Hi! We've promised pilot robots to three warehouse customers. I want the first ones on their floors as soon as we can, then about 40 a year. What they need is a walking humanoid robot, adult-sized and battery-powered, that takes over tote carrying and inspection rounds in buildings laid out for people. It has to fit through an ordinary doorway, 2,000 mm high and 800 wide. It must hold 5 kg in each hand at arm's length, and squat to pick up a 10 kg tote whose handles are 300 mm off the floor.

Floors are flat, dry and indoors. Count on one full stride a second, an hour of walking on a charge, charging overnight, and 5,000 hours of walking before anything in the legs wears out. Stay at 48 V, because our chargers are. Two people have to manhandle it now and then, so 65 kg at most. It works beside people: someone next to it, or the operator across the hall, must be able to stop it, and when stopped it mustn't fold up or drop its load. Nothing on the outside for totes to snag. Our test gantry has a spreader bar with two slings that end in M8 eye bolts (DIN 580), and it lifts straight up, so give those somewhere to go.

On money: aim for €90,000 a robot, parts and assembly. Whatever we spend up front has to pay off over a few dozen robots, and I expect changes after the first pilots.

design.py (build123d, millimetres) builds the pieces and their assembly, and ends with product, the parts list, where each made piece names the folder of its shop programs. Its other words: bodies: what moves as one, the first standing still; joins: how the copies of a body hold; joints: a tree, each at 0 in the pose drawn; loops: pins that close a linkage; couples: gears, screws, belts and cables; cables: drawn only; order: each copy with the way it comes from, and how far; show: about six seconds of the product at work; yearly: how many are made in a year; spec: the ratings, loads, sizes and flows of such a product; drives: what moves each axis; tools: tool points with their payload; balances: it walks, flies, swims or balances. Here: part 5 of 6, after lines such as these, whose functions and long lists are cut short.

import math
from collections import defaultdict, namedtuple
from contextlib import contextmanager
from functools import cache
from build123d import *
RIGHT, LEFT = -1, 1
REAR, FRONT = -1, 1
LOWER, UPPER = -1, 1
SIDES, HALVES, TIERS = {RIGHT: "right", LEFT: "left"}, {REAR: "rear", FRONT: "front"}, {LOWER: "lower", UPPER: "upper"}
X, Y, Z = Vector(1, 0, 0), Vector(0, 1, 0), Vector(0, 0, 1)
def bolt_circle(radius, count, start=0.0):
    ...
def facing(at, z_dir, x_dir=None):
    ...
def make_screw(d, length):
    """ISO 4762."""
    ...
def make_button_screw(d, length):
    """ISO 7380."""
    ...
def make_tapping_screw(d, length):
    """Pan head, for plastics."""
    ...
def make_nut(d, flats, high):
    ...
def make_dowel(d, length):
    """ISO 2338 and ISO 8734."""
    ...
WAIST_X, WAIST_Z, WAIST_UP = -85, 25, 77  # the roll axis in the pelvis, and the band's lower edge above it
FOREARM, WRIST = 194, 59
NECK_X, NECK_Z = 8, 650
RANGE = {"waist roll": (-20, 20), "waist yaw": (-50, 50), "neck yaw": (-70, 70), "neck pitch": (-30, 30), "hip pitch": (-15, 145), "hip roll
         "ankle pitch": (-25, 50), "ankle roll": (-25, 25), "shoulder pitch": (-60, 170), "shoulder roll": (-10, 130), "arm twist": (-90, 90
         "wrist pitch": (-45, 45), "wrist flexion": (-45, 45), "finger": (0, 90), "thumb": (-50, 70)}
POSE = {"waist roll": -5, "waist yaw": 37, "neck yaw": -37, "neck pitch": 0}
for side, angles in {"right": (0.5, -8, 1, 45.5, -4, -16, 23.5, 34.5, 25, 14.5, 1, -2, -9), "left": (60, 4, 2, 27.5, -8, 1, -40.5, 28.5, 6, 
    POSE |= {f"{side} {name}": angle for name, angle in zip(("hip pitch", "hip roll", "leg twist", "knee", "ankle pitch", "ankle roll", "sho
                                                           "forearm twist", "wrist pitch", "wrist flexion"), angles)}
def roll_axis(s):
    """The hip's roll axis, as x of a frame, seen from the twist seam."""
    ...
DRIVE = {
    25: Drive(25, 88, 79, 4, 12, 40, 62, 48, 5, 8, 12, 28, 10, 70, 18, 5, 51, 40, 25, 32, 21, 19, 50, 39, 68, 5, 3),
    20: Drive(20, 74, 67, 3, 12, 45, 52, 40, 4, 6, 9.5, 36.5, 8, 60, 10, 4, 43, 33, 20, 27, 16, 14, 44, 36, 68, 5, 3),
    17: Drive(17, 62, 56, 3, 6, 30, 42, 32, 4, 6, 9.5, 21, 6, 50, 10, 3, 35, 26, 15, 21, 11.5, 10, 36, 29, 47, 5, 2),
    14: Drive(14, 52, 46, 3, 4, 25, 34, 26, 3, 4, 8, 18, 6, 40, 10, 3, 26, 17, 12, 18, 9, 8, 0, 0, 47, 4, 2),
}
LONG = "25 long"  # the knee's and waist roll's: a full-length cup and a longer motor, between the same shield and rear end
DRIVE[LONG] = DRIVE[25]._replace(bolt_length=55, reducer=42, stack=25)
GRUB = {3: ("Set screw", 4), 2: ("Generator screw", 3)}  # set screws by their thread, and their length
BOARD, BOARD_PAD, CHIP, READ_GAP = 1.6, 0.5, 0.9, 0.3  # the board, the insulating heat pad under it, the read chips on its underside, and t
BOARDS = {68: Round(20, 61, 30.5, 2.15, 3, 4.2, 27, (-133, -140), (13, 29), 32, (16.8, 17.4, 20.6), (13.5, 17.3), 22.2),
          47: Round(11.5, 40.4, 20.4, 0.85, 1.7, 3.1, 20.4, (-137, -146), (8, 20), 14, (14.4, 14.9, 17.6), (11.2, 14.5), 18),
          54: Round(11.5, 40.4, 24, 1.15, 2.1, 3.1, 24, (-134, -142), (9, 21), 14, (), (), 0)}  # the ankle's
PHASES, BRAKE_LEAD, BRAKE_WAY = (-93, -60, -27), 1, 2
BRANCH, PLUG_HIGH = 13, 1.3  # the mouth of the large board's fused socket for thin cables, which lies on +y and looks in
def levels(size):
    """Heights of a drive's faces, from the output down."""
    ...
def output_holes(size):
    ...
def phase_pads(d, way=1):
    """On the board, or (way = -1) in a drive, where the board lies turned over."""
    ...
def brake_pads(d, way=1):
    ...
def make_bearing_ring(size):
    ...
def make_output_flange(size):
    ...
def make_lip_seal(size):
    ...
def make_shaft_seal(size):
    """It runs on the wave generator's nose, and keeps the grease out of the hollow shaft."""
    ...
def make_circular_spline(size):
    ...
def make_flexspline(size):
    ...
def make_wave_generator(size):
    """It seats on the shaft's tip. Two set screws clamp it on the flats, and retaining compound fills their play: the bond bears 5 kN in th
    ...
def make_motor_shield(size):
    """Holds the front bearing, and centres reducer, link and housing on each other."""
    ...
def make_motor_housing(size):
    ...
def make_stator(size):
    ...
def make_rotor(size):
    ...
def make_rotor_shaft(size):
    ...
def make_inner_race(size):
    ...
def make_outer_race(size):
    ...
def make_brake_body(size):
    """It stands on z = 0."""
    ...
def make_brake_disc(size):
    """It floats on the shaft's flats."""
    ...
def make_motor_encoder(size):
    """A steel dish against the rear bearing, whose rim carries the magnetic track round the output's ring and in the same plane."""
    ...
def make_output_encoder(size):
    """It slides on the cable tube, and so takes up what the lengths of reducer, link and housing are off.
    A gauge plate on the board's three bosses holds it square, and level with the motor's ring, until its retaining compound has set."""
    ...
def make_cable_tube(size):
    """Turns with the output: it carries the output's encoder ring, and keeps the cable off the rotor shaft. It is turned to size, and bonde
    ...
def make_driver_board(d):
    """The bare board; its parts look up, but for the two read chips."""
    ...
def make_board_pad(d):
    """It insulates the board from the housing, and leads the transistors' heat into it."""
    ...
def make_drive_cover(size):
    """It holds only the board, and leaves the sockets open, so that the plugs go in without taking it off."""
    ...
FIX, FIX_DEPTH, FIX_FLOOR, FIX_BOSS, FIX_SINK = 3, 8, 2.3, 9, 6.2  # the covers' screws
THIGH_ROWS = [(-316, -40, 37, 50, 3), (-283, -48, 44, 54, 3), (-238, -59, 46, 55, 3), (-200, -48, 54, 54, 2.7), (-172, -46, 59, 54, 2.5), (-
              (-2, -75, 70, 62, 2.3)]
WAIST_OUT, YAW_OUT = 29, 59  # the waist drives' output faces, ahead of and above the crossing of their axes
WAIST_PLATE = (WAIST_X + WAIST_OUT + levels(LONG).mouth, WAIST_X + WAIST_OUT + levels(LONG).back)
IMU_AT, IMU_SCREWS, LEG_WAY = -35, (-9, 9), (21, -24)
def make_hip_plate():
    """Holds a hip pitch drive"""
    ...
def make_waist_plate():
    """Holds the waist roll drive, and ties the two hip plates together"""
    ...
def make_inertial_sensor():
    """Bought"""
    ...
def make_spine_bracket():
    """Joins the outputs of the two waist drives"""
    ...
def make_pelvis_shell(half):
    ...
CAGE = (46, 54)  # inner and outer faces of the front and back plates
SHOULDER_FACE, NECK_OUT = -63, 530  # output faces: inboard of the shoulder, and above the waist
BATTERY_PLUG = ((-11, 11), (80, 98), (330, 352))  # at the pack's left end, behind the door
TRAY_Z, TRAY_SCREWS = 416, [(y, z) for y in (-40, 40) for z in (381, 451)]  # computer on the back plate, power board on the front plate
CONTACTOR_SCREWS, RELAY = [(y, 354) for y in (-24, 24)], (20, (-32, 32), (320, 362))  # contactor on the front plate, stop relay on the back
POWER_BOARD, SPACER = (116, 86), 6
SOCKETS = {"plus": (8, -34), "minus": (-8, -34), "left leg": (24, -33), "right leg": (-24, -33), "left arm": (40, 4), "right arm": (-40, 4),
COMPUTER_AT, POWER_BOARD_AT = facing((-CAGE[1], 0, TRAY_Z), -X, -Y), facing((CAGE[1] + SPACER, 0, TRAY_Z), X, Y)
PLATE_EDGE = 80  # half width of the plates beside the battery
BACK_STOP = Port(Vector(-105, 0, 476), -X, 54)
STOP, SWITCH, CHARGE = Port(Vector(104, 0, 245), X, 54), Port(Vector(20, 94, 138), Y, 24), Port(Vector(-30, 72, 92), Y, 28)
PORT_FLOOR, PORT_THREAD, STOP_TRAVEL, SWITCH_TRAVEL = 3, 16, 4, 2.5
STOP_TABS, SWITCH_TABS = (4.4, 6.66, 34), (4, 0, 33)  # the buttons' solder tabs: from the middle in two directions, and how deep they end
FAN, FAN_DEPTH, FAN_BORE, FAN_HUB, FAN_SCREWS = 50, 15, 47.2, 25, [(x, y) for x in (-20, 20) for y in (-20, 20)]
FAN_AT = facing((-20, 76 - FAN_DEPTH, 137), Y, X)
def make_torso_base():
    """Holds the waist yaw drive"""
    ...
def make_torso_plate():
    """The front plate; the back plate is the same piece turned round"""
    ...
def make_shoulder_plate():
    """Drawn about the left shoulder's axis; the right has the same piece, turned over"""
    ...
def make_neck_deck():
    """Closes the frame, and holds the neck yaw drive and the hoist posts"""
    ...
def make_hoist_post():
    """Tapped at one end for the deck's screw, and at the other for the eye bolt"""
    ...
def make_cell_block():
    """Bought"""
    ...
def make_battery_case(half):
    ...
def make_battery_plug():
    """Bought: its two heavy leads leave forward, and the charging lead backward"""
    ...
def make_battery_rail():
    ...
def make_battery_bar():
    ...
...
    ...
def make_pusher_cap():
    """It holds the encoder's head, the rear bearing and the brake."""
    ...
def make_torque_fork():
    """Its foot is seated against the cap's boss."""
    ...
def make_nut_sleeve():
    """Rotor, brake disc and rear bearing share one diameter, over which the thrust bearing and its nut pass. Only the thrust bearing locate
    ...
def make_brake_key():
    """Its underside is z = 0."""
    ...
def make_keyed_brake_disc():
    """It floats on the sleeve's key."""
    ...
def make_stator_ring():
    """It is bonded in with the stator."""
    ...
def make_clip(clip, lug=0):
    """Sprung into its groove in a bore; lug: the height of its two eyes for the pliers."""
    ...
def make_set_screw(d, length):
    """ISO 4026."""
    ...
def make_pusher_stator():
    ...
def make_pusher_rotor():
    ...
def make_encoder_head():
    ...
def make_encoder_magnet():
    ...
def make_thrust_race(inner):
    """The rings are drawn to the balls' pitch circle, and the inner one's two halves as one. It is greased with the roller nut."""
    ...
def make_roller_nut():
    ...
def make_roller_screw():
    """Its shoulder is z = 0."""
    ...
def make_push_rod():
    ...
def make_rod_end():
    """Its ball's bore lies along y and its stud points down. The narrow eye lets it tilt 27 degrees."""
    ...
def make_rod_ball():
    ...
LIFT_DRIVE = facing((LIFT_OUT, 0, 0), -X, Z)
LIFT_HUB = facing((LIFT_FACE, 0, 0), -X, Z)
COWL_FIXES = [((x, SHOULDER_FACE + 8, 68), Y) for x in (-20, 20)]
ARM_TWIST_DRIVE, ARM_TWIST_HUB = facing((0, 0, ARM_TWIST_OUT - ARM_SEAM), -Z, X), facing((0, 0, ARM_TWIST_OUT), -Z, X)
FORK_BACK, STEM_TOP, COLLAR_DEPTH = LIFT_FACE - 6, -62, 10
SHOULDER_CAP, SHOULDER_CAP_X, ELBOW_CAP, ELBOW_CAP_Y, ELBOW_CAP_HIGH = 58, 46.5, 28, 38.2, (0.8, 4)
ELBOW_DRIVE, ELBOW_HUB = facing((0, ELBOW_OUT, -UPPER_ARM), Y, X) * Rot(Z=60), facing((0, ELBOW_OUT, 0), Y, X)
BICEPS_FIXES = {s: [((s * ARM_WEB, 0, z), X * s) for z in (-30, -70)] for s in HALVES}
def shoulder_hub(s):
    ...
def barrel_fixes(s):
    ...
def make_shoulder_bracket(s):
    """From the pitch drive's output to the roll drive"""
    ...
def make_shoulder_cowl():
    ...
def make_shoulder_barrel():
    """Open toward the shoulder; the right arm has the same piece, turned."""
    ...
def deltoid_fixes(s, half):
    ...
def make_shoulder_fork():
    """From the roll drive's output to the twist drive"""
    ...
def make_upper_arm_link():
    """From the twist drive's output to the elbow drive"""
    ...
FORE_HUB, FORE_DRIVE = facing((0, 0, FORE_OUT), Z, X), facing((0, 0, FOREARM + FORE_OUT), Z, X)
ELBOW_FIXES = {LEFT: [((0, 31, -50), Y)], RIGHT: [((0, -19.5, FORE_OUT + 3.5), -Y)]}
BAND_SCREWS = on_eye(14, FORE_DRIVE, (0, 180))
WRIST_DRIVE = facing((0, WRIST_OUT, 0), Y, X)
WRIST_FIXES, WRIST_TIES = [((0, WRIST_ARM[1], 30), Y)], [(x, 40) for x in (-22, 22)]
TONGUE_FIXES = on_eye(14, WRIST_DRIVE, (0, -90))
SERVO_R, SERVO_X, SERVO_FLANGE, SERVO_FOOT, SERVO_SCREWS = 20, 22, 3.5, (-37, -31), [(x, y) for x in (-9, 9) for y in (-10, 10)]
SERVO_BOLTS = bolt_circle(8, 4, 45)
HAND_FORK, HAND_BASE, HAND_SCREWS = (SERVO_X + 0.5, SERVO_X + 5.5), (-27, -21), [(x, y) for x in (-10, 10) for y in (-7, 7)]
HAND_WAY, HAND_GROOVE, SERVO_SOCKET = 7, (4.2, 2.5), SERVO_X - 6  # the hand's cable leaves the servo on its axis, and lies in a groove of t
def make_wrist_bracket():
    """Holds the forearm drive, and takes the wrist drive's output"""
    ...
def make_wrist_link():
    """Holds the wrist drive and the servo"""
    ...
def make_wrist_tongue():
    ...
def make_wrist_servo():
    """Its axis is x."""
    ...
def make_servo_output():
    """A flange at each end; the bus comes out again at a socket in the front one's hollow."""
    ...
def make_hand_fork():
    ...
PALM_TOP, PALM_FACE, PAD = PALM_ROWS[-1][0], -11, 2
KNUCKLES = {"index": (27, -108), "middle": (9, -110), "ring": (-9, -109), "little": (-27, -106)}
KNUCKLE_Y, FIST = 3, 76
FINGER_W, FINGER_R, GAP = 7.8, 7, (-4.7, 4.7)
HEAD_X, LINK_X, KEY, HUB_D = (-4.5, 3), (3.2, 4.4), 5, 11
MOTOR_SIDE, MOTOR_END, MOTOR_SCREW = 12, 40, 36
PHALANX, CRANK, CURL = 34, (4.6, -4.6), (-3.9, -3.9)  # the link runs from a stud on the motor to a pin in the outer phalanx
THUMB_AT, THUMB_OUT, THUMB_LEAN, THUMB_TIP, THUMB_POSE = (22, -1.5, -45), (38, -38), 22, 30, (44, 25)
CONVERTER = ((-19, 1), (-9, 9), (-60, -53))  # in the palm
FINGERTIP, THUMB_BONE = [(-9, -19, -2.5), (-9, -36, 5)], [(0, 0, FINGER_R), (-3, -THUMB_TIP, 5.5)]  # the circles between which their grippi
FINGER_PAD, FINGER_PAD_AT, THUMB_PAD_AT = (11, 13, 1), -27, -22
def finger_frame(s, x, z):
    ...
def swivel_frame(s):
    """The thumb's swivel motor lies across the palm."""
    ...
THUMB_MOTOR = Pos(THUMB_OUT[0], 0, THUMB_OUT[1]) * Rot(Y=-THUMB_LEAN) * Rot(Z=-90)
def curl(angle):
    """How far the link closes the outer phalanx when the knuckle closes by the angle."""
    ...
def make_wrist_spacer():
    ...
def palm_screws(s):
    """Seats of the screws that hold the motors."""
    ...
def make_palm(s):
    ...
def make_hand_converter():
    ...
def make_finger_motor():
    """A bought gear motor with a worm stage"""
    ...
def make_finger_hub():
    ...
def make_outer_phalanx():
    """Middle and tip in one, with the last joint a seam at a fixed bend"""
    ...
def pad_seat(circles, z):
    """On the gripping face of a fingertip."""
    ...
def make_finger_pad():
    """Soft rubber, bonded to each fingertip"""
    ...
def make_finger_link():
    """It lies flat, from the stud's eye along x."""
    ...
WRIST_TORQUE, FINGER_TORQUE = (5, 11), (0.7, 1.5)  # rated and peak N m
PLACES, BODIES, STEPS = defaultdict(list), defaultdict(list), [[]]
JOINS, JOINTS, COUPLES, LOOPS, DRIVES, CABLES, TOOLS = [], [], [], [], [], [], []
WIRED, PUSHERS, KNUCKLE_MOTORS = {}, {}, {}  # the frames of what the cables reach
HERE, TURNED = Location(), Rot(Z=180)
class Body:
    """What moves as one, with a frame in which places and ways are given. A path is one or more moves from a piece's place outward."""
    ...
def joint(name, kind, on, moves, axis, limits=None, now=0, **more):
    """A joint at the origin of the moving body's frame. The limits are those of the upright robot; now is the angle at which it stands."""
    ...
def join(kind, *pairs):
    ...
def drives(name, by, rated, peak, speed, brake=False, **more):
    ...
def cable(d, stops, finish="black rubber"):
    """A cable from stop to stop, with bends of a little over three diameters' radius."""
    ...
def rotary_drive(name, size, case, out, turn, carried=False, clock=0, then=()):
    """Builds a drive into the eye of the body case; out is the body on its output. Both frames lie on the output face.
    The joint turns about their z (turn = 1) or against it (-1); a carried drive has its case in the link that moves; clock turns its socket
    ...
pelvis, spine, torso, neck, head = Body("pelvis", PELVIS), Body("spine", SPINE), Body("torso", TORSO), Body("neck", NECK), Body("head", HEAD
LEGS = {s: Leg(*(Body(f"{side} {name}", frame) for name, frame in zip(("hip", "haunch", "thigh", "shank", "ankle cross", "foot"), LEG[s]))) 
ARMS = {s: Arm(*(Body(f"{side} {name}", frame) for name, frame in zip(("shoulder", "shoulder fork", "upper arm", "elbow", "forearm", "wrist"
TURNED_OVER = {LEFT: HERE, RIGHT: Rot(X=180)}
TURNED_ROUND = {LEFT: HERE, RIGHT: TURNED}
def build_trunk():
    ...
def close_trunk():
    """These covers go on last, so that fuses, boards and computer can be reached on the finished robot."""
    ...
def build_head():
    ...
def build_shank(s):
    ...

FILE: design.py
def build_leg(s):
    side, (hip, haunch, thigh, shank, _, _) = SIDES[s], LEGS[s]
    roll_hub = roll_axis(s) * ROLL_DRIVE * TURNED
    with hip.aside(f"{side} hip", Y * s * 30):
        hip.fit("Hip bracket", at=TURNED_OVER[s])
        rotary_drive(f"{side} hip roll", 25, hip.at(ROLL_DRIVE), haunch.at(roll_hub), s, clock=60 * s)
        hip.fit("Hip drum", -X * 80, at=HERE if s == LEFT else Pos(X=sum(ROLL_EYE)) * TURNED)
        hip.fixes(DRUM_FIXES, 55)
    hip.hub_bolts(25, TURNED_OVER[s] * PITCH_HUB)
    with hip.aside(f"{side} leg", X * 30):
        thigh.fit("Twist plate")
        rotary_drive(f"{side} leg twist", 25, thigh.at(TWIST_DRIVE), haunch.at(TWIST_DRIVE), s, carried=True, clock=60)
        with thigh.aside(f"{side} thigh beam", -Z * 60):
            thigh.fit("Thigh beam")
            rotary_drive(f"{side} knee", LONG, thigh.at(KNEE_DRIVE), shank.at(KNEE_HUB), 1, clock=120)
        thigh.bolts(5, 20, [(*p, TWIST_EYE[1]) for p in HORN_SCREWS], Z, 30)
        haunch.fit(f"Thigh bracket {side}", Z * 20)
        haunch.hub_bolts(25, TWIST_DRIVE, on_top=(TWIST_GRIP, 20))
        for t, half in SIDES.items():
            with thigh.aside(f"{side} thigh shell {half}", Y * t * 70):
                join("glue", (thigh.fit(f"Thigh shell {half}"), thigh.fit("Thigh ring", Z * 20, at=Pos(Z=THIGH_ROWS[-1][0] + RING_HIGH / 2) * TURNED_OVER[t])))
            thigh.fit(f"Knee cuff {half}", Y * t * 70)
        thigh.fixes(THIGH_FIXES[RIGHT] + THIGH_FIXES[LEFT] + CUFF_FIXES[RIGHT] + CUFF_FIXES[LEFT])
        with shank.aside(f"{side} shank", Y * 5, -Z * 150):
            build_shank(s)
        shank.hub_bolts(25, KNEE_HUB)
        for t, half in SIDES.items():
            shank.fit(f"Knee disc {half}", Y * t * 60)
            shank.fixes(DISC_FIXES[t], 60)
            shank.fit(f"Calf {half}", Y * t * 70)
            shank.fixes(CALF_FIXES[t])
    haunch.hub_bolts(25, roll_hub, 30)
    for t, half in SIDES.items():
        haunch.fit(f"Haunch {side} {half}", *([Y * t * 100] if t == s else [Y * t * 45, Y * t * 12 - Z * 7, Y * t * 13 - Z * 43]))
        haunch.fixes(haunch_fixes(s, t))


def knuckle(name, on, moves, now, limits=RANGE["finger"], **more):
    """A gear motor and the body that its hub turns. Both frames lie on the knuckle."""
    motor = on.step([on.put("Finger motor"), moves.put("Finger hub")])
    joint(name, "hinge", on, moves, -X, limits, now, **more)
    drives(name, motor, *FINGER_TORQUE, 150)
    KNUCKLE_MOTORS[name] = on


def build_finger(name, root):
    """Keys and pins are bonded into the printed phalanges with epoxy."""
    inner = Body(name, root.frame * Rot(X=-FIST))
    outer = Body(name + " tip", inner.frame * Pos(Z=-PHALANX) * Rot(X=-curl(FIST)))
    stud, pin = (Vector(owner.point((LINK_X[0], *p))) for owner, p in ((root, CRANK), (outer, CURL)))
    link = Body(name + " link", facing(stud, root.way(X), pin - stud))
    with root.aside(name, -Z * 60):
        knuckle(name, root, inner, FIST)
        link.fit("Finger link", Z * 10)
        with outer.aside(name + " tip", -X * 20):
            tip = outer.fit("Outer phalanx")
            join("glue", (outer.dowel(2, 8, (LINK_X[1] - 8, *CURL), X, X * 15), tip), (outer.at(pad_seat(FINGERTIP, FINGER_PAD_AT)).fit("Finger pad", Z * 3, X * 20), tip))
        bone = inner.fit("Inner phalanx", Y * 30)
        join("glue", (inner.fit("Finger key", X * 20), bone), (inner.dowel(2.5, 14, (-7, 0, -PHALANX), X, X * 20), bone))
    joint(outer.name, "hinge", inner, outer, -X)
    joint(link.name, "hinge", root, link, Z)
    LOOPS.append({"between": [link.name, outer.name], "at": outer.point((LINK_X[0], *CURL)), "axis": root.way(X)})


def build_hand(s):
    side, hand = SIDES[s], ARMS[s].hand
    palm = hand.fit(f"Palm {side}")
    join("glue", (hand.fit("Hand converter", Y * -s * 30), palm))
    hand.fit("Wrist spacer", Z * 20)
    hand.fit("Hand fork", Z * 20)
    hand.screws("TAPPING", TAPPING, 13, [(*p, HAND_BASE[1] - 3) for p in HAND_SCREWS], Z, 40)
    for finger, (x, z) in KNUCKLES.items():
        build_finger(f"{side} {finger} finger", hand.at(finger_frame(s, x, z)))
    root = hand.at(swivel_frame(s))
    swivel = Body(f"{side} thumb base", root.frame * Rot(X=-THUMB_POSE[0]))
    base = Body(swivel.name, hand.frame * Pos(THUMB_AT[0], s * THUMB_AT[1], THUMB_AT[2]) * Rot(Z=-s * THUMB_POSE[0]))
    flexor = base.at(THUMB_MOTOR)
    tip = Body(f"{side} thumb tip", flexor.frame * Rot(X=-THUMB_POSE[1]))
    with hand.aside(f"{side} thumb", X * 70):
        knuckle(f"{side} thumb swivel", root, swivel, THUMB_POSE[0], after={f"{side} {finger} finger": -FIST for finger in KNUCKLES})
        holder = base.fit("Thumb base", X * 30)
        join("glue", (swivel.fit("Finger key", X * 20), holder))
        with flexor.aside(tip.name, -Z * 50):
            knuckle(f"{side} thumb", flexor, tip, THUMB_POSE[1], RANGE["thumb"], after={f"{side} index finger": -FIST})
            bone = tip.fit("Thumb tip", -Z * 30)
            join("glue", (tip.fit("Finger key", X * 20), bone), (tip.at(pad_seat(THUMB_BONE, THUMB_PAD_AT)).fit("Finger pad", Z * 10), bone))
        flexor.bolts(2, 8, [(0, FINGER_W, MOTOR_SCREW)], Y)
    hand.bolts(2, 12, palm_screws(s), Y * -s, 4)
    join("glue", (hand.fit("Palm pad", Y * -s * 0.5, -X * 80, at=facing((0, s * PALM_FACE + (s < 0) * PAD, 0), -Y, X)), palm))
    TOOLS.append({"on": palm, "at": hand.point((0, s * (PALM_FACE - 15), -95)), "payload_kg": 5})


def build_forearm(s):
    side, (_, _, _, elbow, forearm, wrist, hand) = SIDES[s], ARMS[s]
    flexion, servo = Body(hand.name, hand.frame), wrist.at(Pos(Z=-WRIST))
    forearm.fit("Wrist bracket")
    rotary_drive(f"{side} forearm twist", 14, forearm.at(FORE_DRIVE), elbow.at(FORE_HUB), -s, carried=True, clock=180, then=[Y * 70])
    with forearm.aside(f"{side} wrist", -Y * 5, -Z * 80):
        wrist.fit("Wrist link")
        unit = servo.step([servo.put("Wrist servo"), hand.put("Servo output")], -Z * 20)
        wrist.bolts(3, 12, [(*p, SERVO_FOOT[1]) for p in SERVO_SCREWS])
        wrist.fit("Wrist tongue", Z * 80)
        wrist.fixes(TONGUE_FIXES)
        rotary_drive(f"{side} wrist pitch", 14, wrist.at(WRIST_DRIVE), forearm.at(WRIST_DRIVE), -1, carried=True, clock=-90)
        with hand.aside(f"{side} hand", -Z * 50):
            build_hand(s)
        for t in HALVES:
            hand.bolts(2.5, 6, [(t * (HAND_FORK[1] - 2.5), *p) for p in SERVO_BOLTS], X * t)
    forearm.hub_bolts(14, WRIST_DRIVE)
    for t, half in SIDES.items():
        forearm.fit(f"Wrist shell {half}", Y * t * 50)
    forearm.fixes(WRIST_FIXES)
    forearm.screws("TAPPING", TAPPING, 9.5, [(x, -FIX_FLOOR, z) for x, z in WRIST_TIES], -Y, 35)
    joint(f"{side} wrist flexion", "hinge", wrist, flexion, X * -s, RANGE["wrist flexion"], POSE[f"{side} wrist flexion"])
    drives(f"{side} wrist flexion", unit, *WRIST_TORQUE, 240)
    elbow.fit("Elbow bracket", Z * 20)
    elbow.hub_bolts(14, FORE_HUB, on_top=(7, 12))


def build_arm(s):
    side, (shoulder, fork, upper, elbow, forearm, *_) = SIDES[s], ARMS[s]
    shoulder.fit(f"Shoulder bracket {side}", Y * s * 40)
    shoulder.hub_bolts(20, shoulder_hub(s), 60)
    cowl = shoulder.at(TURNED_ROUND[s])
    cowl.fit("Shoulder cowl", Y * 120)
    cowl.fixes(COWL_FIXES)
    rotary_drive(f"{side} shoulder roll", 20, shoulder.at(LIFT_DRIVE), fork.at(LIFT_HUB), -s, clock=120 * s)
    shoulder.fit("Shoulder barrel", X * 80, at=Rot(X=min(s, 0) * 120))
    shoulder.fixes(barrel_fixes(s))
    with fork.aside(f"{side} upper arm", -X * 5, -Z * 120):
        fork.fit("Shoulder fork")
        rotary_drive(f"{side} arm twist", 17, fork.at(ARM_TWIST_DRIVE), upper.at(ARM_TWIST_HUB), s)
        upper.fit("Upper arm link", -Z * 20)
        for t in SIDES:
            upper.at(ARM_TWIST_HUB).screws("ISO4762", 4, 16, [(x, y, 8) for x, y in output_holes(17) if y * t > 0], Z, 4, Y * t * 70)
        rotary_drive(f"{side} elbow", 17, upper.at(ELBOW_DRIVE), elbow.at(ELBOW_HUB), -1)
        with elbow.aside(f"{side} forearm", Y * 5, -Z * 80):
            build_forearm(s)
        elbow.hub_bolts(17, ELBOW_HUB)
        for t, half in SIDES.items():
            shell = elbow.fit(f"Elbow shell {half}", Y * t * 50)
            elbow.fixes(ELBOW_FIXES[t])
            join("glue", (elbow.fit("Elbow cap", Y * t * 10, at=facing((0, t * ELBOW_CAP_Y, 0), Y * t)), shell))
    fork.hub_bolts(20, LIFT_HUB)
    for t, half in HALVES.items():
        shell = fork.fit(f"Deltoid {side} {half}", X * t * 70)
        fork.fixes(deltoid_fixes(s, t), 25)
        join("glue", (fork.fit("Shoulder cap", X * t * 10, at=facing((t * SHOULDER_CAP_X, 0, 0), X * t)), shell))
        with upper.aside(f"{side} biceps {half}", X * t * 60):
            join("glue", (upper.fit(f"Biceps {half}"), upper.fit("Seam ring", Z * 10, at=TURNED_ROUND[t])))
        upper.fixes(BICEPS_FIXES[t])
        forearm.at(TURNED_ROUND[t]).fit("Forearm band", X * 45)
    forearm.fixes(BAND_SCREWS, 20)


build_trunk()
build_head()
for s in SIDES:
    build_leg(s)
    build_arm(s)
close_trunk()


# ---------------------------------------------------------------- the harness
# Flat cables, given by their thickness, chain the drives: each reaches a board's outer socket and goes on from an inner one through the hollow shaft, where the joint only twists it.
# Each is two rows of thin-walled ETFE cores in a braided sleeve: legs 2.4 x 7.2, shoulders 2 x 5, thin ones 1.8 x 3.6, so that they pass their ways, which are 8, 12 and 5 wide or more.
# Their contacts are crimped and tested on the bench; those of one end click into their plug after threading. The ankles' XT30 plugs pass the knee whole.

LEG_CABLE, ARM_CABLE, THIN_CABLE, FINGER_CABLE, BATTERY_CABLE, SIGNAL_CABLE, BUTTON_WIRE, FAN_LEAD = 2.4, 2, 1.8, 0.8, 5, 2, 1.6, 1.2


def into(name, reach):
    """The last stops of a cable that comes to a drive's outer socket from a corner at a radius."""
    size, case, _ = WIRED[name]
    return case.via(*[(-r, 0, levels(size).top - PLUG_HIGH) for r in (reach, BOARDS[DRIVE[size].board].plugs[1])])


def through(name, beyond, branch=False):
    """From a drive's inner socket, or its fused branch socket, through its shaft to a corner so far beyond its output face."""
    size, case, out = WIRED[name]
    mouth = (0, -BRANCH) if branch else (-BOARDS[DRIVE[size].board].plugs[0], 0)
    return case.via(*[(*p, levels(size).top - PLUG_HIGH) for p in (mouth, (0, 0))]) + out.via((0, 0, beyond))


def socket(name, high, aside=0):
    """From a socket of the power board to a corner so high above it."""
    return torso.at(POWER_BOARD_AT).via(*[(SOCKETS[name][0] + aside, SOCKETS[name][1], z) for z in (BOARD, high)])


def wire_battery():
    (rear, front), y, z, stud = BATTERY_PLUG[0], sum(BATTERY_PLUG[1]) / 2, sum(BATTERY_PLUG[2]) / 2, CONTACTOR_SCREWS[0][1]
    cable(BATTERY_CABLE, torso.via((front, y, z - 7), (93, y, z - 7), (93, -8, z - 7), (93, -8, stud - 2)), "red rubber")
    cable(BATTERY_CABLE, socket("plus", 34) + torso.via((94, 8, stud + 2)), "red rubber")
    cable(BATTERY_CABLE, socket("minus", 48) + torso.via((108, SOCKETS["minus"][0], z), (108, y, z), (front, y, z)))
    cable(SIGNAL_CABLE, socket("contactor", 20) + torso.via((80, 40, stud), (80, 17, stud)), "blue rubber")
    x, deep, low = CHARGE.at
    cable(LEG_CABLE, torso.via((rear, y, z), (-62, y, z), (-62, 56, 300), (-62, 50, low), (x, 50, low), (x, deep - PORT_FLOOR - 7.5, low)), "orange rubber")


def wire_controls():
    """The leads to the back plate pass the battery's closed end."""
    back, edge, side, top = -CAGE[1] - RELAY[0] / 2, -PLATE_EDGE - 6, RELAY[1][0], RELAY[2][1]
    for t, lane in zip(SIDES, (-3, -1)):
        x, z, run = SWITCH.at.X + t * SWITCH_TABS[0], SWITCH.at.Z, 66 + lane
        cable(BUTTON_WIRE, socket("door", 26, lane) + torso.via((84, 52 + lane, 370), (run, 50, 335), (run, 20 + t, z), (x, 20 + t, z), (x, SWITCH.at.Y - SWITCH_TABS[2], z)), "yellow rubber")
        rise = back + 1.5 * t
        for tier in TIERS:  # each of the chest's break contacts is in series with one on the upper back: relay, chest, back, relay
            (aside, up, deep), run, z = STOP_TABS, 59 - 2 * tier, RELAY[2][0] + 16 + 2 * t - 4 * tier
            tab = [(x, t * aside, BACK_STOP.at.Z - tier * up) for x in (rise, BACK_STOP.at.X + deep)]
            onward = [(rise, edge, z), (rise, edge, 495), *tab] if tier == LOWER else [(back, edge, z), (back, side, z)]
            cable(BUTTON_WIRE, torso.via(*[(x, t * aside, STOP.at.Z + tier * up) for x in (STOP.at.X - deep, run)], (run, edge, z), *onward), "yellow rubber")
        cable(BUTTON_WIRE, torso.via((rise, side, 350), (rise, -54, 350), (rise, -54, 463), *tab), "yellow rubber")
    cable(SIGNAL_CABLE, socket("door", 26, 2) + torso.via((84, 55, 370), (63, 45, 324), (63, edge, 324), (back, edge, 324), (back, side, 324)), "blue rubber")
    cable(SIGNAL_CABLE, torso.via((-58, 0, top), (-58, 0, TRAY_Z - 42)), "grey rubber")
    cable(LEG_CABLE, socket("computer", 16) + torso.via((76, -18, 469), (-58, -18, 469), (-58, -18, TRAY_Z + 42)))
    for t, finish in zip(SIDES, ("black rubber", "red rubber")):
        down = torso.via((-58, 36 + t, TRAY_Z - 42), (-58, 32 + t, 200), (-58, 32 + t, 175), (-58, 64, 130 + 1.5 * t))
        cable(FAN_LEAD, down + torso.at(FAN_AT).via((-FAN / 2 + 1, -t, -3), (-FAN_HUB / 2 + 3, -t, -0.5)), finish)


def wire_trunk():
    # The left leg's cable feeds the waist yaw drive on its way, the right leg's the waist roll drive
    behind, round_spine = WAIST_X + WAIST_OUT + levels(LONG).end - 7, lambda s: spine.via((14, s * 31, 46.5), (42.5, s * 30, 39))
    to_hip = lambda s: pelvis.via(*[(x, s * LEG_WAY[0], LEG_WAY[1]) for x in (-134, -72)], (-44, s * 8, -46)) + into(f"{SIDES[s]} hip pitch", 50)
    cable(LEG_CABLE, socket("left leg", 16) + torso.via((70, 36, 355), (70, 6, 150), (-37, 0, 105)) + into("waist yaw", 37))
    cable(LEG_CABLE, through("waist yaw", 12.5) + round_spine(LEFT) + spine.via((42.5, 4, 0)) + pelvis.via((behind, 4, WAIST_Z), (behind, 14, -22)) + to_hip(LEFT))
    cable(LEG_CABLE, socket("right leg", 16) + torso.via((70, -36, 355), (70, -12, 150), (0, -4, 105)) + spine.via((0, -4, 46.5)) + round_spine(RIGHT) + through("waist roll", 14.5)[::-1])
    cable(LEG_CABLE, into("waist roll", 47)[::-1] + to_hip(RIGHT))
    branch = WIRED["waist roll"][1].via(*[(0, -r, levels(LONG).top - PLUG_HIGH) for r in (BRANCH, 6)])
    cable(THIN_CABLE, branch + pelvis.via((behind - 2, 6, WAIST_Z), (behind - 2, 3, -20), (WAIST_PLATE[0] - 8, 0, IMU_AT)), "blue rubber")
    cable(THIN_CABLE, socket("neck", 14) + torso.via((74, 0, NECK_OUT + levels(14).top - PLUG_HIGH)) + into("neck yaw", 40))
    cable(THIN_CABLE, through("neck yaw", 16) + neck.via((0, -13, -96), (0, -19, -64)) + into("neck pitch", 42))
    cable(SIGNAL_CABLE, torso.via((-58, 12, TRAY_Z + 42), (-58, 12, 467), (NECK_X - 1.9, 0, 467)) + neck.via((-1.9, 0, -103), (-5, -13, -95), (-5, -22, -64), (-3, -36, -26), (0, -41, 0))
          + head.via((0, NOD_OUT + 14, 0), (58, 30, 10), (64, 4, 30), (CAMERA[0][0], 4, 30)), "grey rubber")

def over_board(t, spot, *heights):
    """Points over a spot of an ankle board, in the shank."""
    return [(ankle_board_top(t) * Pos(*spot, high)).position for high in heights]


def wire_pusher(shank, t):
    """Motor, brake and encoder. Each lead is potted in its way in the housing's back, and makes a loop with about 20 of slack to its pad; the housing swings by less than 2 there."""
    case, (x, z) = PUSHERS[shank.name, t], ANKLE_BOARD_AT

    def lead(way, start, lane, spot, high):
        corner, end = over_board(t, spot, high, 0)
        return case.via((-start, *way), (-PUSHER_D / 2 - 5, *way)) + shank.via((x + 12, corner.Y, z + lane), corner, end)

    for way, lane, pad_ in zip(MOTOR_WAYS[::-t], (10, 6, -8), phase_pads(ANKLE_BOARD)[::-t]):
        cable(BOARDS[ANKLE_BOARD].lead, lead(way, PUSHER_MOTOR[0] / 2 - 2.4, lane, pad_, 23), "red rubber")
    for way, high, pad_ in zip(BRAKE_WAYS[::t], (32, 34), brake_pads(ANKLE_BOARD)):
        cable(BRAKE_LEAD, lead(way, DRIVE[17].brake / 2 - 0.1, 13, pad_, high), "blue rubber")
    plug = bolt_circle(ENCODER_PLUG[0], 1, ENCODER_PLUG[1])[0]
    cable(SIGNAL_CABLE, case.via((-ENCODER_HEAD[0] / 2, 0, ENCODER_LEAD[1]), (-PUSHER_D / 2 - 5, 0, ENCODER_LEAD[1])) + shank.via((x + 20, t * 51, z + 30), *over_board(t, plug, 37, 0)), "grey rubber")


def wire_leg(s):
    side, (hip, haunch, thigh, shank, _, foot) = SIDES[s], LEGS[s]
    groove_y, sensor = KNEE_OUT + 8.5, bolt_circle(SENSOR_PLUG[0], 1, SENSOR_PLUG[1])[0]
    first, second = (bolt_circle(r, 1, angle)[0] for r, angle in SUPPLY_PLUGS)
    cable(LEG_CABLE, through(f"{side} hip pitch", 11.5) + hip.via((-14, s * -41.5, 31), (-50, s * -46, 33)) + into(f"{side} hip roll", 54))
    cable(LEG_CABLE, through(f"{side} hip roll", 40) + haunch.via((-8, s * 40, 95), (0, 0, 42)) + through(f"{side} leg twist", 18)[::-1])
    cable(LEG_CABLE, into(f"{side} leg twist", 37)[::-1] + thigh.via((-18.5, -32, -110)) + into(f"{side} knee", 50))
    cable(LEG_CABLE, through(f"{side} knee", 8.5) + shank.via((-29, groove_y, -29), (-7, groove_y - 1, -52), (-7, 42, -90), *over_board(LEFT, first, 28, 0)))
    cable(LEG_CABLE, shank.via(*over_board(LEFT, second, 0, 28), *over_board(LEFT, (0, 0), 28), *over_board(RIGHT, (0, 0), 28), *over_board(RIGHT, first, 28, 0)))
    cable(THIN_CABLE, shank.via(*over_board(RIGHT, sensor, 0, 14), (0, -26, -172), (-8, -14, -200), (-5, -11.5, -236), (32, -11.5, -262), (30, -14, -300), (24, -20, -335), (6, -24, -385), (2, -23, -425))
          + foot.via((10, -24, -4), (-6, -33, -22), (0, -34, -41), (0, -SENSOR_D / 2, -41)), "blue rubber")
    for t in SIDES:
        wire_pusher(shank, t)


def wire_arm(s):
    side, (shoulder, fork, upper, elbow, forearm, wrist, hand) = SIDES[s], ARMS[s]
    cable(ARM_CABLE, socket(f"{side} arm", 18) + torso.via((79, s * 64, 416), (48, s * 56, 415)) + into(f"{side} shoulder pitch", 42))
    cable(ARM_CABLE, through(f"{side} shoulder pitch", 17) + shoulder.via((20, s * -44, 31), (31, s * -33.8, 19.5)) + into(f"{side} shoulder roll", 39))
    cable(THIN_CABLE, through(f"{side} shoulder roll", 7.5, True) + fork.via((FORK_BACK - 1.5, 26, -15), (-39, 33, -25), (-27, 22, -42), (-27, 0, -48)) + into(f"{side} arm twist", 27))
    cable(THIN_CABLE, through(f"{side} arm twist", 16) + upper.via((0, -18, -22), (-16, -18, -110), (-16, -19, -142.3)) + into(f"{side} elbow", 32))
    cable(THIN_CABLE, through(f"{side} elbow", 9.2) + elbow.via((-20, 35.3, -24), (-25, 27, -42), (-17, 10, -48)) + through(f"{side} forearm twist", 18)[::-1])
    cable(THIN_CABLE, into(f"{side} forearm twist", 26)[::-1] + forearm.via((26, 0, 63), (14.5, 13, 47), (14.5, 28, 36), (14.5, 28, 28), (23, 28, 14), (24.5, 30.2, 0)) + through(f"{side} wrist pitch", 6.6)[::-1])
    cable(THIN_CABLE, into(f"{side} wrist pitch", 25.2)[::-1] + wrist.via((0, -17, -28.8), (0, -17, 10.5 - WRIST)))
    (low, high), face, under = CONVERTER[2], HAND_FORK[1] - HAND_GROOVE[1] / 2, HAND_BASE[0] + HAND_GROOVE[1] / 2
    cable(THIN_CABLE, hand.via((SERVO_SOCKET, 0, 0), (face, 0, 0), (face, 0, under), (0, 0, under), (0, s * 3, -33.5), (-2, s * 9.5, -42), (-4, s * 7.5, high)))
    for finger, (x, z) in KNUCKLES.items():
        drop = 0 if x > 0 else -16
        cable(FINGER_CABLE, hand.via((drop, s * 4, low), (drop, s * 4, -63.2), (x, s * 4, -63.2), (x, s * 4, z + MOTOR_END)), "blue rubber")
    cable(FINGER_CABLE, hand.via((-12, s * 8, high), (-12, s * 8, -46), (-12, s * (THUMB_AT[1] + MOTOR_SIDE / 2), -46)), "blue rubber")
    flexor = KNUCKLE_MOTORS[f"{side} thumb"]
    base = flexor.at(THUMB_MOTOR.inverse())
    cable(FINGER_CABLE, hand.via((-8, s * 6, high), (-8, s * 6, THUMB_AT[2]), (THUMB_AT[0] + 6, s * 6.5, THUMB_AT[2])) + base.via((4.5, s * 8.2, 0), (9.8, s * 0.5, 1))
          + flexor.via((0, 0, MOTOR_END + 3), (0, 0, MOTOR_END)), "blue rubber")


# Supply rails
#   48 V from the cell block (20 Ah; protection, thermistors and a 60 A fuse inside), by its plug and 10 mm2 leads. The charging socket goes by the same plug to its protection board (5 A), which keeps the pins dead until a charger signals.
#   Motor rail: 48 V through the contactor (60 A) to the power board, which fuses each leg with one waist drive (20 A), each arm (15 A) and the neck (3 A).
#     A bridge trades speed for current, so a motor's peak torque takes little from the rail until it runs fast. Walking takes about 5 A a leg. For the tenths of a second of a push-off it takes 30 A, which these fuses pass
#     and at which the computer caps each leg; up to 24 A of it go to the two pushers. So the leg's heavy cable runs on to both ankle boards, and cable, plugs and boards are laid out for these peaks.
#   Branches: each large board has a 10 A fuse for a thin cable: from the shoulder roll to the rest of the arm, and from the waist roll to the inertial sensor. The last ankle board has a 1 A fuse for the foot sensor.
#   Logic rail: 48 V from the contactor's live stud, through a 3 A fuse and the main switch, to the power board's converter for 12 V, 5 A. It feeds the computer, and from its carrier both fans, the stop relay and, by USB, the camera.
#   Each driver board makes its own 10 V, 5 V and 3.3 V, and the converter in each palm 12 V, 6 A for that hand's six motors (0.75 A each).
# Drivers
#   Each rotary drive has its own board, with a three-phase bridge (three red leads) and a brake output (two blue leads) that drops to a third of the voltage once the brake has lifted.
#   Peak motor currents: size 25 20 A, knee and waist roll 30 A and size 20 12 A on the 30 A board; size 17 4.8 A and size 14 3 A on the 5 A board; pushers 12 A on the 12 A board.
#   Two chips on each board's underside read the two encoder rings, each across a 0.3 gap. The boards on the shin beam read the pushers' multi-turn encoders (grey lead). Wrist servos and finger motors have their drivers built in.
#   The flat cables carry the motor rail and a CAN pair: legs 0.5 mm2, five cores a pole, each with its own 6.5 A contact (6 A at the peak), and an XT30 plug (30 A peak) at each ankle board;
#   shoulders 0.34 mm2, four a pole; thin ones 0.2 mm2, three a pole. Finger motors hang on ribbons of four 0.14 mm2 cores from the palm's converter.
#   Each of the five CAN pairs has 120 ohms at both ends: on the power board, and in its last plug.
#   The small plugs, splices and ties aren't drawn
# Stop circuit
#   Each channel of the stop relay runs through one break contact of the chest's stop button and one of the back's, in series (six yellow wires); the relay also trips on a short between the channels.
#   Any of these contacts, or the operator's radio stop, trips it. It tells the computer at once, which sets both feet down, and opens its contact a second later in any case.
#   That contact lies in series with the contactor's coil, and with the resistor that charges the motor rail before the contactor closes.
#   With the motor rail open, the spring-applied brakes of waist, legs, ankles, shoulders and elbows close. Released, the drivers wake disabled, and wait for the computer.
wire_battery()
wire_controls()
wire_trunk()
for s in SIDES:
    wire_leg(s)
    wire_arm(s)



def posture(**angles):
    named = {name.replace("_", " "): angle for name, angle in angles.items()}
    fingers = {f"{side} {finger} finger": angle - FIST for side, angle in zip(SIDES.values(), named.pop("fingers", ())) for finger in KNUCKLES}
    joints = {name: angle for name, angle in named.items() if name in POSE} | {f"{side} {name}": angle for name, pair in named.items() if name not in POSE for side, angle in zip(SIDES.values(), pair)}
    return {name: round(angle - POSE[name], 1) for name, angle in joints.items()} | fingers


STRIDE = [((36, 65), (86, 57), (-10, -7)), ((61, 51), (81, 66), (-23, -25)), ((68, 35), (58, 73), (-19, -25)), ((59, 10), (33, 57), (-14, -2)),
          ((57, 36), (45, 89), (-3, -13)), ((50, 62), (64, 85), (-24, -25)), ((29, 71), (63, 64), (-25, -24))]
SWING = [math.cos(math.tau * (k + 1) / 8) for k in range(len(STRIDE))]
START = {name: 0 for name in POSE}
REACH = START | posture(shoulder_pitch=(75, 60), shoulder_roll=(30, 24), arm_twist=(-20, 10), elbow=(45, 70), forearm_twist=(60, -50), wrist_pitch=(20, -20), wrist_flexion=(-25, -25), fingers=(5, 5),
                        waist_yaw=-10, neck_yaw=10, neck_pitch=15, hip_roll=(4, 8), leg_twist=(14, 10), knee=(55, 29), hip_pitch=(1, 62), ankle_roll=(0, -3))
SHOW = [
    *[(0.4, START | posture(hip_pitch=hip, knee=knee, ankle_pitch=ankle, hip_roll=(3, 5), ankle_roll=(0, 0), shoulder_roll=(42, 32),
                            shoulder_pitch=(32 * swing - 8, -32 * swing - 8), waist_yaw=10 + 27 * swing, neck_yaw=-10 - 27 * swing, waist_roll=-5 * swing))
      for (hip, knee, ankle), swing in zip(STRIDE, SWING)],
    (0.4, START),
    (1.2, REACH),
    (0.8, REACH | posture(elbow=(85, 95), forearm_twist=(0, 0), wrist_pitch=(0, 0), wrist_flexion=(15, 15), fingers=(70, 70), neck_pitch=-10)),
    (1.2, START | posture(fingers=(FIST, FIST))),
]


if __name__ == "__main__":
    copies = lambda name, piece: [place * piece for place in PLACES[name]]
    assembly = Compound(children=[
        *copies("Waist plate", make_waist_plate()),  # Waist plate
        *copies("Motor housing 25", make_motor_housing(25)),  # Motor housing 25
        *copies("Inner race 25", make_inner_race(25)),  # Inner race 25
        *copies("Outer race 25", make_outer_race(25)),  # Outer race 25
        *copies("Brake body 25", make_brake_body(25)),  # Brake body 25
        *copies("Brake disc 25", make_brake_disc(25)),  # Brake disc 25
        *copies("Screw M2.5x6", make_screw(2.5, 6)),  # Screw M2.5x6
        *copies("Stator 25", make_stator(25)),  # Stator 25
        *copies("Rotor shaft 25", make_rotor_shaft(25)),  # Rotor shaft 25
        *copies("Rotor 25", make_rotor(25)),  # Rotor 25
        *copies("Motor shield 25", make_motor_shield(25)),  # Motor shield 25
        *copies("Motor encoder 25", make_motor_encoder(25)),  # Motor encoder 25
        *copies("Output flange 25 i120", make_output_flange(25)),  # Output flange 25 i120
        *copies("Flexspline 25 i120", make_flexspline(25)),  # Flexspline 25 i120
        *copies("Wave generator 25 i120", make_wave_generator(25)),  # Wave generator 25 i120
        *copies("Bearing ring 25 i120", make_bearing_ring(25)),  # Bearing ring 25 i120
        *copies("Lip seal 25 i120", make_lip_seal(25)),  # Lip seal 25 i120
        *copies("Circular spline 25 i120", make_circular_spline(25)),  # Circular spline 25 i120
        *copies("Shaft seal 25 i120", make_shaft_seal(25)),  # Shaft seal 25 i120
        *copies("Screw M4x40", make_screw(4, 40)),  # Screw M4x40
        *copies("Cable tube 25", make_cable_tube(25)),  # Cable tube 25
        *copies("Output encoder 25", make_output_encoder(25)),  # Output encoder 25
        *copies("Board pad 68", make_board_pad(68)),  # Board pad 68
        *copies("Driver board 68", make_driver_board(68)),  # Driver board 68
        *copies("Drive cover 25", make_drive_cover(25)),  # Drive cover 25
        *copies("Screw M2.5x8", make_screw(2.5, 8)),  # Screw M2.5x8
        *copies("Inertial sensor", make_inertial_sensor()),  # Inertial sensor
        *copies("Screw M2.5x16", make_screw(2.5, 16)),  # Screw M2.5x16
        *copies("Torso base", make_torso_base()),  # Torso base
        *copies("Output flange 25 i100", make_output_flange(25)),  # Output flange 25 i100
        *copies("Flexspline 25 i100", make_flexspline(25)),  # Flexspline 25 i100
        *copies("Wave generator 25 i100", make_wave_generator(25)),  # Wave generator 25 i100
        *copies("Bearing ring 25 i100", make_bearing_ring(25)),  # Bearing ring 25 i100
        *copies("Lip seal 25 i100", make_lip_seal(25)),  # Lip seal 25 i100
        *copies("Circular spline 25 i100", make_circular_spline(25)),  # Circular spline 25 i100
        *copies("Shaft seal 25 i100", make_shaft_seal(25)),  # Shaft seal 25 i100
        *copies("Torso plate", make_torso_plate()),  # Torso plate
        *copies("Shoulder plate", make_shoulder_plate()),  # Shoulder plate
        *copies("Motor housing 20", make_motor_housing(20)),  # Motor housing 20
        *copies("Inner race 20", make_inner_race(20)),  # Inner race 20
        *copies("Outer race 20", make_outer_race(20)),  # Outer race 20
        *copies("Brake body 20", make_brake_body(20)),  # Brake body 20
        *copies("Brake disc 20", make_brake_disc(20)),  # Brake disc 20
        *copies("Stator 20", make_stator(20)),  # Stator 20
        *copies("Rotor shaft 20", make_rotor_shaft(20)),  # Rotor shaft 20
        *copies("Rotor 20", make_rotor(20)),  # Rotor 20
        *copies("Motor shield 20", make_motor_shield(20)),  # Motor shield 20
        *copies("Motor encoder 20", make_motor_encoder(20)),  # Motor encoder 20
        *copies("Output flange 20 i160", make_output_flange(20)),  # Output flange 20 i160
        *copies("Flexspline 20 i160", make_flexspline(20)),  # Flexspline 20 i160
        *copies("Wave generator 20 i160", make_wave_generator(20)),  # Wave generator 20 i160
        *copies("Bearing ring 20 i160", make_bearing_ring(20)),  # Bearing ring 20 i160
        *copies("Lip seal 20 i160", make_lip_seal(20)),  # Lip seal 20 i160
        *copies("Circular spline 20 i160", make_circular_spline(20)),  # Circular spline 20 i160
        *copies("Shaft seal 20 i160", make_shaft_seal(20)),  # Shaft seal 20 i160
        *copies("Screw M3x45", make_screw(3, 45)),  # Screw M3x45
        *copies("Cable tube 20", make_cable_tube(20)),  # Cable tube 20
        *copies("Output encoder 20", make_output_encoder(20)),  # Output encoder 20
        *copies("Drive cover 20", make_drive_cover(20)),  # Drive cover 20
        *copies("Screw M4x16", make_screw(4, 16)),  # Screw M4x16
        *copies("Battery rail", make_battery_rail()),  # Battery rail
        *copies("Battery bar", make_battery_bar()),  # Battery bar
        *copies("Screw M3x10", make_screw(3, 10)),  # Screw M3x10
        *copies("Neck deck", make_neck_deck()),  # Neck deck
        *copies("Hoist post", make_hoist_post()),  # Hoist post
        *copies("Screw M8x16", make_screw(8, 16)),  # Screw M8x16
        *copies("Motor housing 14", make_motor_housing(14)),  # Motor housing 14
        *copies("Inner race 14", make_inner_race(14)),  # Inner race 14
        *copies("Outer race 14", make_outer_race(14)),  # Outer race 14
        *copies("Stator 14", make_stator(14)),  # Stator 14
        *copies("Rotor shaft 14", make_rotor_shaft(14)),  # Rotor shaft 14
        *copies("Rotor 14", make_rotor(14)),  # Rotor 14
        *copies("Motor shield 14", make_motor_shield(14)),  # Motor shield 14
        *copies("Motor encoder 14", make_motor_encoder(14)),  # Motor encoder 14
        *copies("Output flange 14 i100", make_output_flange(14)),  # Output flange 14 i100
        *copies("Flexspline 14 i100", make_flexspline(14)),  # Flexspline 14 i100
        *copies("Wave generator 14 i100", make_wave_generator(14)),  # Wave generator 14 i100
        *copies("Bearing ring 14 i100", make_bearing_ring(14)),  # Bearing ring 14 i100
        *copies("Lip seal 14 i100", make_lip_seal(14)),  # Lip seal 14 i100
        *copies("Circular spline 14 i100", make_circular_spline(14)),  # Circular spline 14 i100
        *copies("Shaft seal 14 i100", make_shaft_seal(14)),  # Shaft seal 14 i100
        *copies("Screw M3x25", make_screw(3, 25)),  # Screw M3x25
        *copies("Cable tube 14", make_cable_tube(14)),  # Cable tube 14
        *copies("Output encoder 14", make_output_encoder(14)),  # Output encoder 14
        *copies("Board pad 47", make_board_pad(47)),  # Board pad 47
        *copies("Driver board 47", make_driver_board(47)),  # Driver board 47
        *copies("Drive cover 14", make_drive_cover(14)),  # Drive cover 14
        *copies("Computer", make_computer()),  # Computer
        *copies("Screw M3x16", make_screw(3, 16)),  # Screw M3x16
        *copies("Board spacer", make_spacer(3.2, 6, SPACER)),  # Board spacer
        *copies("Power board", make_power_board()),  # Power board
        *copies("Contactor", make_contactor()),  # Contactor
        *copies("Screw M3x12", make_screw(3, 12)),  # Screw M3x12
        *copies("Stop relay", make_stop_relay()),  # Stop relay
        *copies("Spine bracket", make_spine_bracket()),  # Spine bracket
        *copies("Screw M5x14", make_screw(5, 14)),  # Screw M5x14
        *copies("Hip plate", make_hip_plate()),  # Hip plate
        *copies("Screw M5x20", make_screw(5, 20)),  # Screw M5x20
        *copies("Pelvis shell rear", make_pelvis_shell(REAR)),  # Pelvis shell rear
        *copies("Pelvis shell front", make_pelvis_shell(FRONT)),  # Pelvis shell front
        *copies("Button screw M3x8", make_button_screw(3, 8)),  # Button screw M3x8
        *copies("Flank right lower", make_flank(RIGHT, LOWER)),  # Flank right lower
        *copies("Flank right upper", make_flank(RIGHT, UPPER)),  # Flank right upper
        *copies("Flank left upper", make_flank(LEFT, UPPER)),  # Flank left upper
        *copies("Sill", make_sill()),  # Sill
        *copies("Switch body", make_switch_body()),  # Switch body
        *copies("Switch button", make_switch_button()),  # Switch button
        *copies("Switch nut", make_panel_nut(-5, -2)),  # Switch nut
        *copies("Charging socket", make_charging_socket()),  # Charging socket
        *copies("Socket nut", make_panel_nut(2, 4)),  # Socket nut
        *copies("Fan frame", make_fan_frame()),  # Fan frame
        *copies("Fan rotor", make_fan_rotor()),  # Fan rotor
        *copies("Tapping screw 2.9x22", make_tapping_screw(2.9, 22)),  # Tapping screw 2.9x22
        *copies("Battery case rear", make_battery_case(REAR)),  # Battery case rear
        *copies("Cell block", make_cell_block()),  # Cell block
        *copies("Battery case front", make_battery_case(FRONT)),  # Battery case front
        *copies("Battery plug", make_battery_plug()),  # Battery plug
        *copies("Battery door", make_battery_door()),  # Battery door
        *copies("Collar", make_collar()),  # Collar
        *copies("Neck post", make_neck_post()),  # Neck post
        *copies("Head carrier", make_head_carrier()),  # Head carrier
        *copies("Neck cover", make_neck_cover()),  # Neck cover
        *copies("Tapping screw 2.9x9.5", make_tapping_screw(2.9, 9.5)),  # Tapping screw 2.9x9.5
        *copies("Head band", make_head_band()),  # Head band
        *copies("Tapping screw 2.9x13", make_tapping_screw(2.9, 13)),  # Tapping screw 2.9x13
        *copies("Depth camera", make_depth_camera()),  # Depth camera
        *copies("Head panel right", make_head_panel(RIGHT)),  # Head panel right
        *copies("Magnet", make_magnet()),  # Magnet
        *copies("Head disc", make_head_disc()),  # Head disc
        *copies("Head panel left", make_head_panel(LEFT)),  # Head panel left
        *copies("Hip bracket", make_hip_bracket()),  # Hip bracket
        *copies("Hip drum", make_hip_drum()),  # Hip drum
        *copies("Twist plate", make_twist_plate()),  # Twist plate
        *copies("Thigh beam", make_thigh_beam()),  # Thigh beam
        *copies("Motor housing 25 long", make_motor_housing(LONG)),  # Motor housing 25 long
        *copies("Stator 25 long", make_stator(LONG)),  # Stator 25 long
        *copies("Rotor shaft 25 long", make_rotor_shaft(LONG)),  # Rotor shaft 25 long
        *copies("Rotor 25 long", make_rotor(LONG)),  # Rotor 25 long
        *copies("Output flange 25 long i100", make_output_flange(LONG)),  # Output flange 25 long i100
        *copies("Flexspline 25 long i100", make_flexspline(LONG)),  # Flexspline 25 long i100
        *copies("Wave generator 25 long i100", make_wave_generator(LONG)),  # Wave generator 25 long i100
        *copies("Bearing ring 25 long i100", make_bearing_ring(LONG)),  # Bearing ring 25 long i100
        *copies("Lip seal 25 long i100", make_lip_seal(LONG)),  # Lip seal 25 long i100
        *copies("Circular spline 25 long i100", make_circular_spline(LONG)),  # Circular spline 25 long i100
        *copies("Shaft seal 25 long i100", make_shaft_seal(LONG)),  # Shaft seal 25 long i100
        *copies("Screw M4x55", make_screw(4, 55)),  # Screw M4x55
        *copies("Cable tube 25 long", make_cable_tube(LONG)),  # Cable tube 25 long
        *copies("Thigh bracket right", make_thigh_bracket(RIGHT)),  # Thigh bracket right
        *copies("Thigh shell right", make_thigh_shell(RIGHT)),  # Thigh shell right
        *copies("Thigh ring", make_thigh_ring()),  # Thigh ring
        *copies("Knee cuff right", make_knee_cuff(RIGHT)),  # Knee cuff right
        *copies("Thigh shell left", make_thigh_shell(LEFT)),  # Thigh shell left
        *copies("Knee cuff left", make_knee_cuff(LEFT)),  # Knee cuff left
        *copies("Shin beam", make_shin_beam()),  # Shin beam
        *copies("Dowel 6x20", make_dowel(6, 20)),  # Dowel 6x20
        *copies("Dowel 6x30", make_dowel(6, 30)),  # Dowel 6x30
        *copies("Hanger axle", make_hanger_axle()),  # Hanger axle
        *copies("Knee cheek", make_knee_cheek()),  # Knee cheek
        *copies("Screw M6x30", make_screw(6, 30)),  # Screw M6x30
        *copies("Ankle board spacer", make_spacer(2.7, 5, 3)),  # Ankle board spacer
        *copies("Driver board 54", make_driver_board(54)),  # Driver board 54
        *copies("Screw M2.5x10", make_screw(2.5, 10)),  # Screw M2.5x10
        *copies("Lead bridge", make_lead_bridge()),  # Lead bridge
        *copies("Ankle yoke", make_ankle_yoke()),  # Ankle yoke
        *copies("Roll bush", make_flanged_bush(ROLL_PIN, *ROLL_BUSH)),  # Roll bush
        *copies("Ankle cross", make_ankle_cross()),  # Ankle cross
        *copies("Dowel 6x32", make_dowel(6, 32)),  # Dowel 6x32
        *copies("Lug sleeve", make_lug_sleeve()),  # Lug sleeve
        *copies("Foot sensor", make_foot_sensor()),  # Foot sensor
        *copies("Ankle fork", make_ankle_fork()),  # Ankle fork
        *copies("Trunnion bush", make_flanged_bush(TRUNNION, *TRUNNION_BUSH)),  # Trunnion bush
        *copies("Screw M5x40", make_screw(5, 40)),  # Screw M5x40
        *copies("Lock nut", make_nut(5, 8, 6.2)),  # Lock nut
        *copies("Pusher housing", make_pusher_housing()),  # Pusher housing
        *copies("Guide bush", make_bush(SCREW_D, SCREW_D + 2, GUIDE_BUSH)),  # Guide bush
        *copies("Nut sleeve", make_nut_sleeve()),  # Nut sleeve
        *copies("Pusher rotor", make_pusher_rotor()),  # Pusher rotor
        *copies("Thrust race inner", make_thrust_race(True)),  # Thrust race inner
        *copies("Thrust race outer", make_thrust_race(False)),  # Thrust race outer
        *copies("Bearing nut", make_nut(PUSHER_MAIN[0], *BEARING_NUT)),  # Bearing nut
        *copies("Brake key", make_brake_key()),  # Brake key
        *copies("Roller nut", make_roller_nut()),  # Roller nut
        *copies("Roller screw", make_roller_screw()),  # Roller screw
        *copies("Nut circlip", make_clip(NUT_CLIP, 4.4)),  # Nut circlip
        *copies("Set screw", make_set_screw(*SET_SCREW[:2])),  # Set screw
        *copies("Generator screw", make_set_screw(2, GRUB[2][1])),  # Generator screw
        *copies("Push rod", make_push_rod()),  # Push rod
        *copies("Encoder magnet", make_encoder_magnet()),  # Encoder magnet
        *copies("Housing ring", make_clip(HOUSING_CLIP)),  # Housing ring
        *copies("Stator ring", make_stator_ring()),  # Stator ring
        *copies("Dowel 3x16", make_dowel(3, 16)),  # Dowel 3x16
        *copies("Pusher stator", make_pusher_stator()),  # Pusher stator
        *copies("Pusher cap", make_pusher_cap()),  # Pusher cap
        *copies("Encoder head", make_encoder_head()),  # Encoder head
        *copies("Inner race 17", make_inner_race(17)),  # Inner race 17
        *copies("Outer race 17", make_outer_race(17)),  # Outer race 17
        *copies("Brake body 17", make_brake_body(17)),  # Brake body 17
        *copies("Brake disc 17", make_brake_disc(17)),  # Brake disc 17
        *copies("Pusher brake body", make_brake_body(17)),  # Pusher brake body
        *copies("Pusher brake disc", make_keyed_brake_disc()),  # Pusher brake disc
        *copies("Rod end", make_rod_end()),  # Rod end
        *copies("Rod ball", make_rod_ball()),  # Rod ball
        *copies("Jam nut", make_nut(STUD, 10, JAM_NUT[1])),  # Jam nut
        *copies("Torque fork", make_torque_fork()),  # Torque fork
        *copies("Lug pin", make_lug_pin()),  # Lug pin
        *copies("Ball washer", make_ball_washer()),  # Ball washer
        *copies("Button screw M5x8", make_button_screw(5, 8)),  # Button screw M5x8
        *copies("Ankle sleeve right", make_ankle_sleeve(RIGHT)),  # Ankle sleeve right
        *copies("Ankle sleeve left", make_ankle_sleeve(LEFT)),  # Ankle sleeve left
        *copies("Foot plate", make_foot_plate()),  # Foot plate
        *copies("Shoe", make_shoe()),  # Shoe
        *copies("Screw M4x12", make_screw(4, 12)),  # Screw M4x12
        *copies("Sole", make_sole()),  # Sole
        *copies("Knee disc right", make_knee_disc(RIGHT)),  # Knee disc right
        *copies("Calf right", make_calf(RIGHT)),  # Calf right
        *copies("Knee disc left", make_knee_disc(LEFT)),  # Knee disc left
        *copies("Calf left", make_calf(LEFT)),  # Calf left
        *copies("Haunch right right", make_haunch(RIGHT, RIGHT)),  # Haunch right right
        *copies("Haunch right left", make_haunch(RIGHT, LEFT)),  # Haunch right left
        *copies("Shoulder bracket right", make_shoulder_bracket(RIGHT)),  # Shoulder bracket right
        *copies("Shoulder cowl", make_shoulder_cowl()),  # Shoulder cowl
        *copies("Shoulder barrel", make_shoulder_barrel()),  # Shoulder barrel
        *copies("Shoulder fork", make_shoulder_fork()),  # Shoulder fork
        *copies("Motor housing 17", make_motor_housing(17)),  # Motor housing 17
        *copies("Stator 17", make_stator(17)),  # Stator 17
        *copies("Rotor shaft 17", make_rotor_shaft(17)),  # Rotor shaft 17
        *copies("Rotor 17", make_rotor(17)),  # Rotor 17
        *copies("Motor shield 17", make_motor_shield(17)),  # Motor shield 17
        *copies("Motor encoder 17", make_motor_encoder(17)),  # Motor encoder 17
        *copies("Output flange 17 i120", make_output_flange(17)),  # Output flange 17 i120
        *copies("Flexspline 17 i120", make_flexspline(17)),  # Flexspline 17 i120
        *copies("Wave generator 17 i120", make_wave_generator(17)),  # Wave generator 17 i120
        *copies("Bearing ring 17 i120", make_bearing_ring(17)),  # Bearing ring 17 i120
        *copies("Lip seal 17 i120", make_lip_seal(17)),  # Lip seal 17 i120
        *copies("Circular spline 17 i120", make_circular_spline(17)),  # Circular spline 17 i120
        *copies("Shaft seal 17 i120", make_shaft_seal(17)),  # Shaft seal 17 i120
        *copies("Screw M3x30", make_screw(3, 30)),  # Screw M3x30
        *copies("Cable tube 17", make_cable_tube(17)),  # Cable tube 17
        *copies("Output encoder 17", make_output_encoder(17)),  # Output encoder 17
        *copies("Drive cover 17", make_drive_cover(17)),  # Drive cover 17
        *copies("Upper arm link", make_upper_arm_link()),  # Upper arm link
        *copies("Wrist bracket", make_wrist_bracket()),  # Wrist bracket
        *copies("Wrist link", make_wrist_link()),  # Wrist link
        *copies("Wrist servo", make_wrist_servo()),  # Wrist servo
        *copies("Servo output", make_servo_output()),  # Servo output
        *copies("Wrist tongue", make_wrist_tongue()),  # Wrist tongue
        *copies("Palm right", make_palm(RIGHT)),  # Palm right

        *copies("Hand converter", make_hand_converter()),  # Hand converter
        *copies("Wrist spacer", make_wrist_spacer()),  # Wrist spacer
        *copies("Hand fork", make_hand_fork()),  # Hand fork
        *copies("Finger motor", make_finger_motor()),  # Finger motor
        *copies("Finger hub", make_finger_hub()),  # Finger hub
        *copies("Finger link", make_finger_link()),  # Finger link
        *copies("Outer phalanx", make_outer_phalanx()),  # Outer phalanx
        *copies("Finger pad", make_finger_pad()),  # Finger pad
        *copies("Dowel 2x8", make_dowel(2, 8)),  # Dowel 2x8
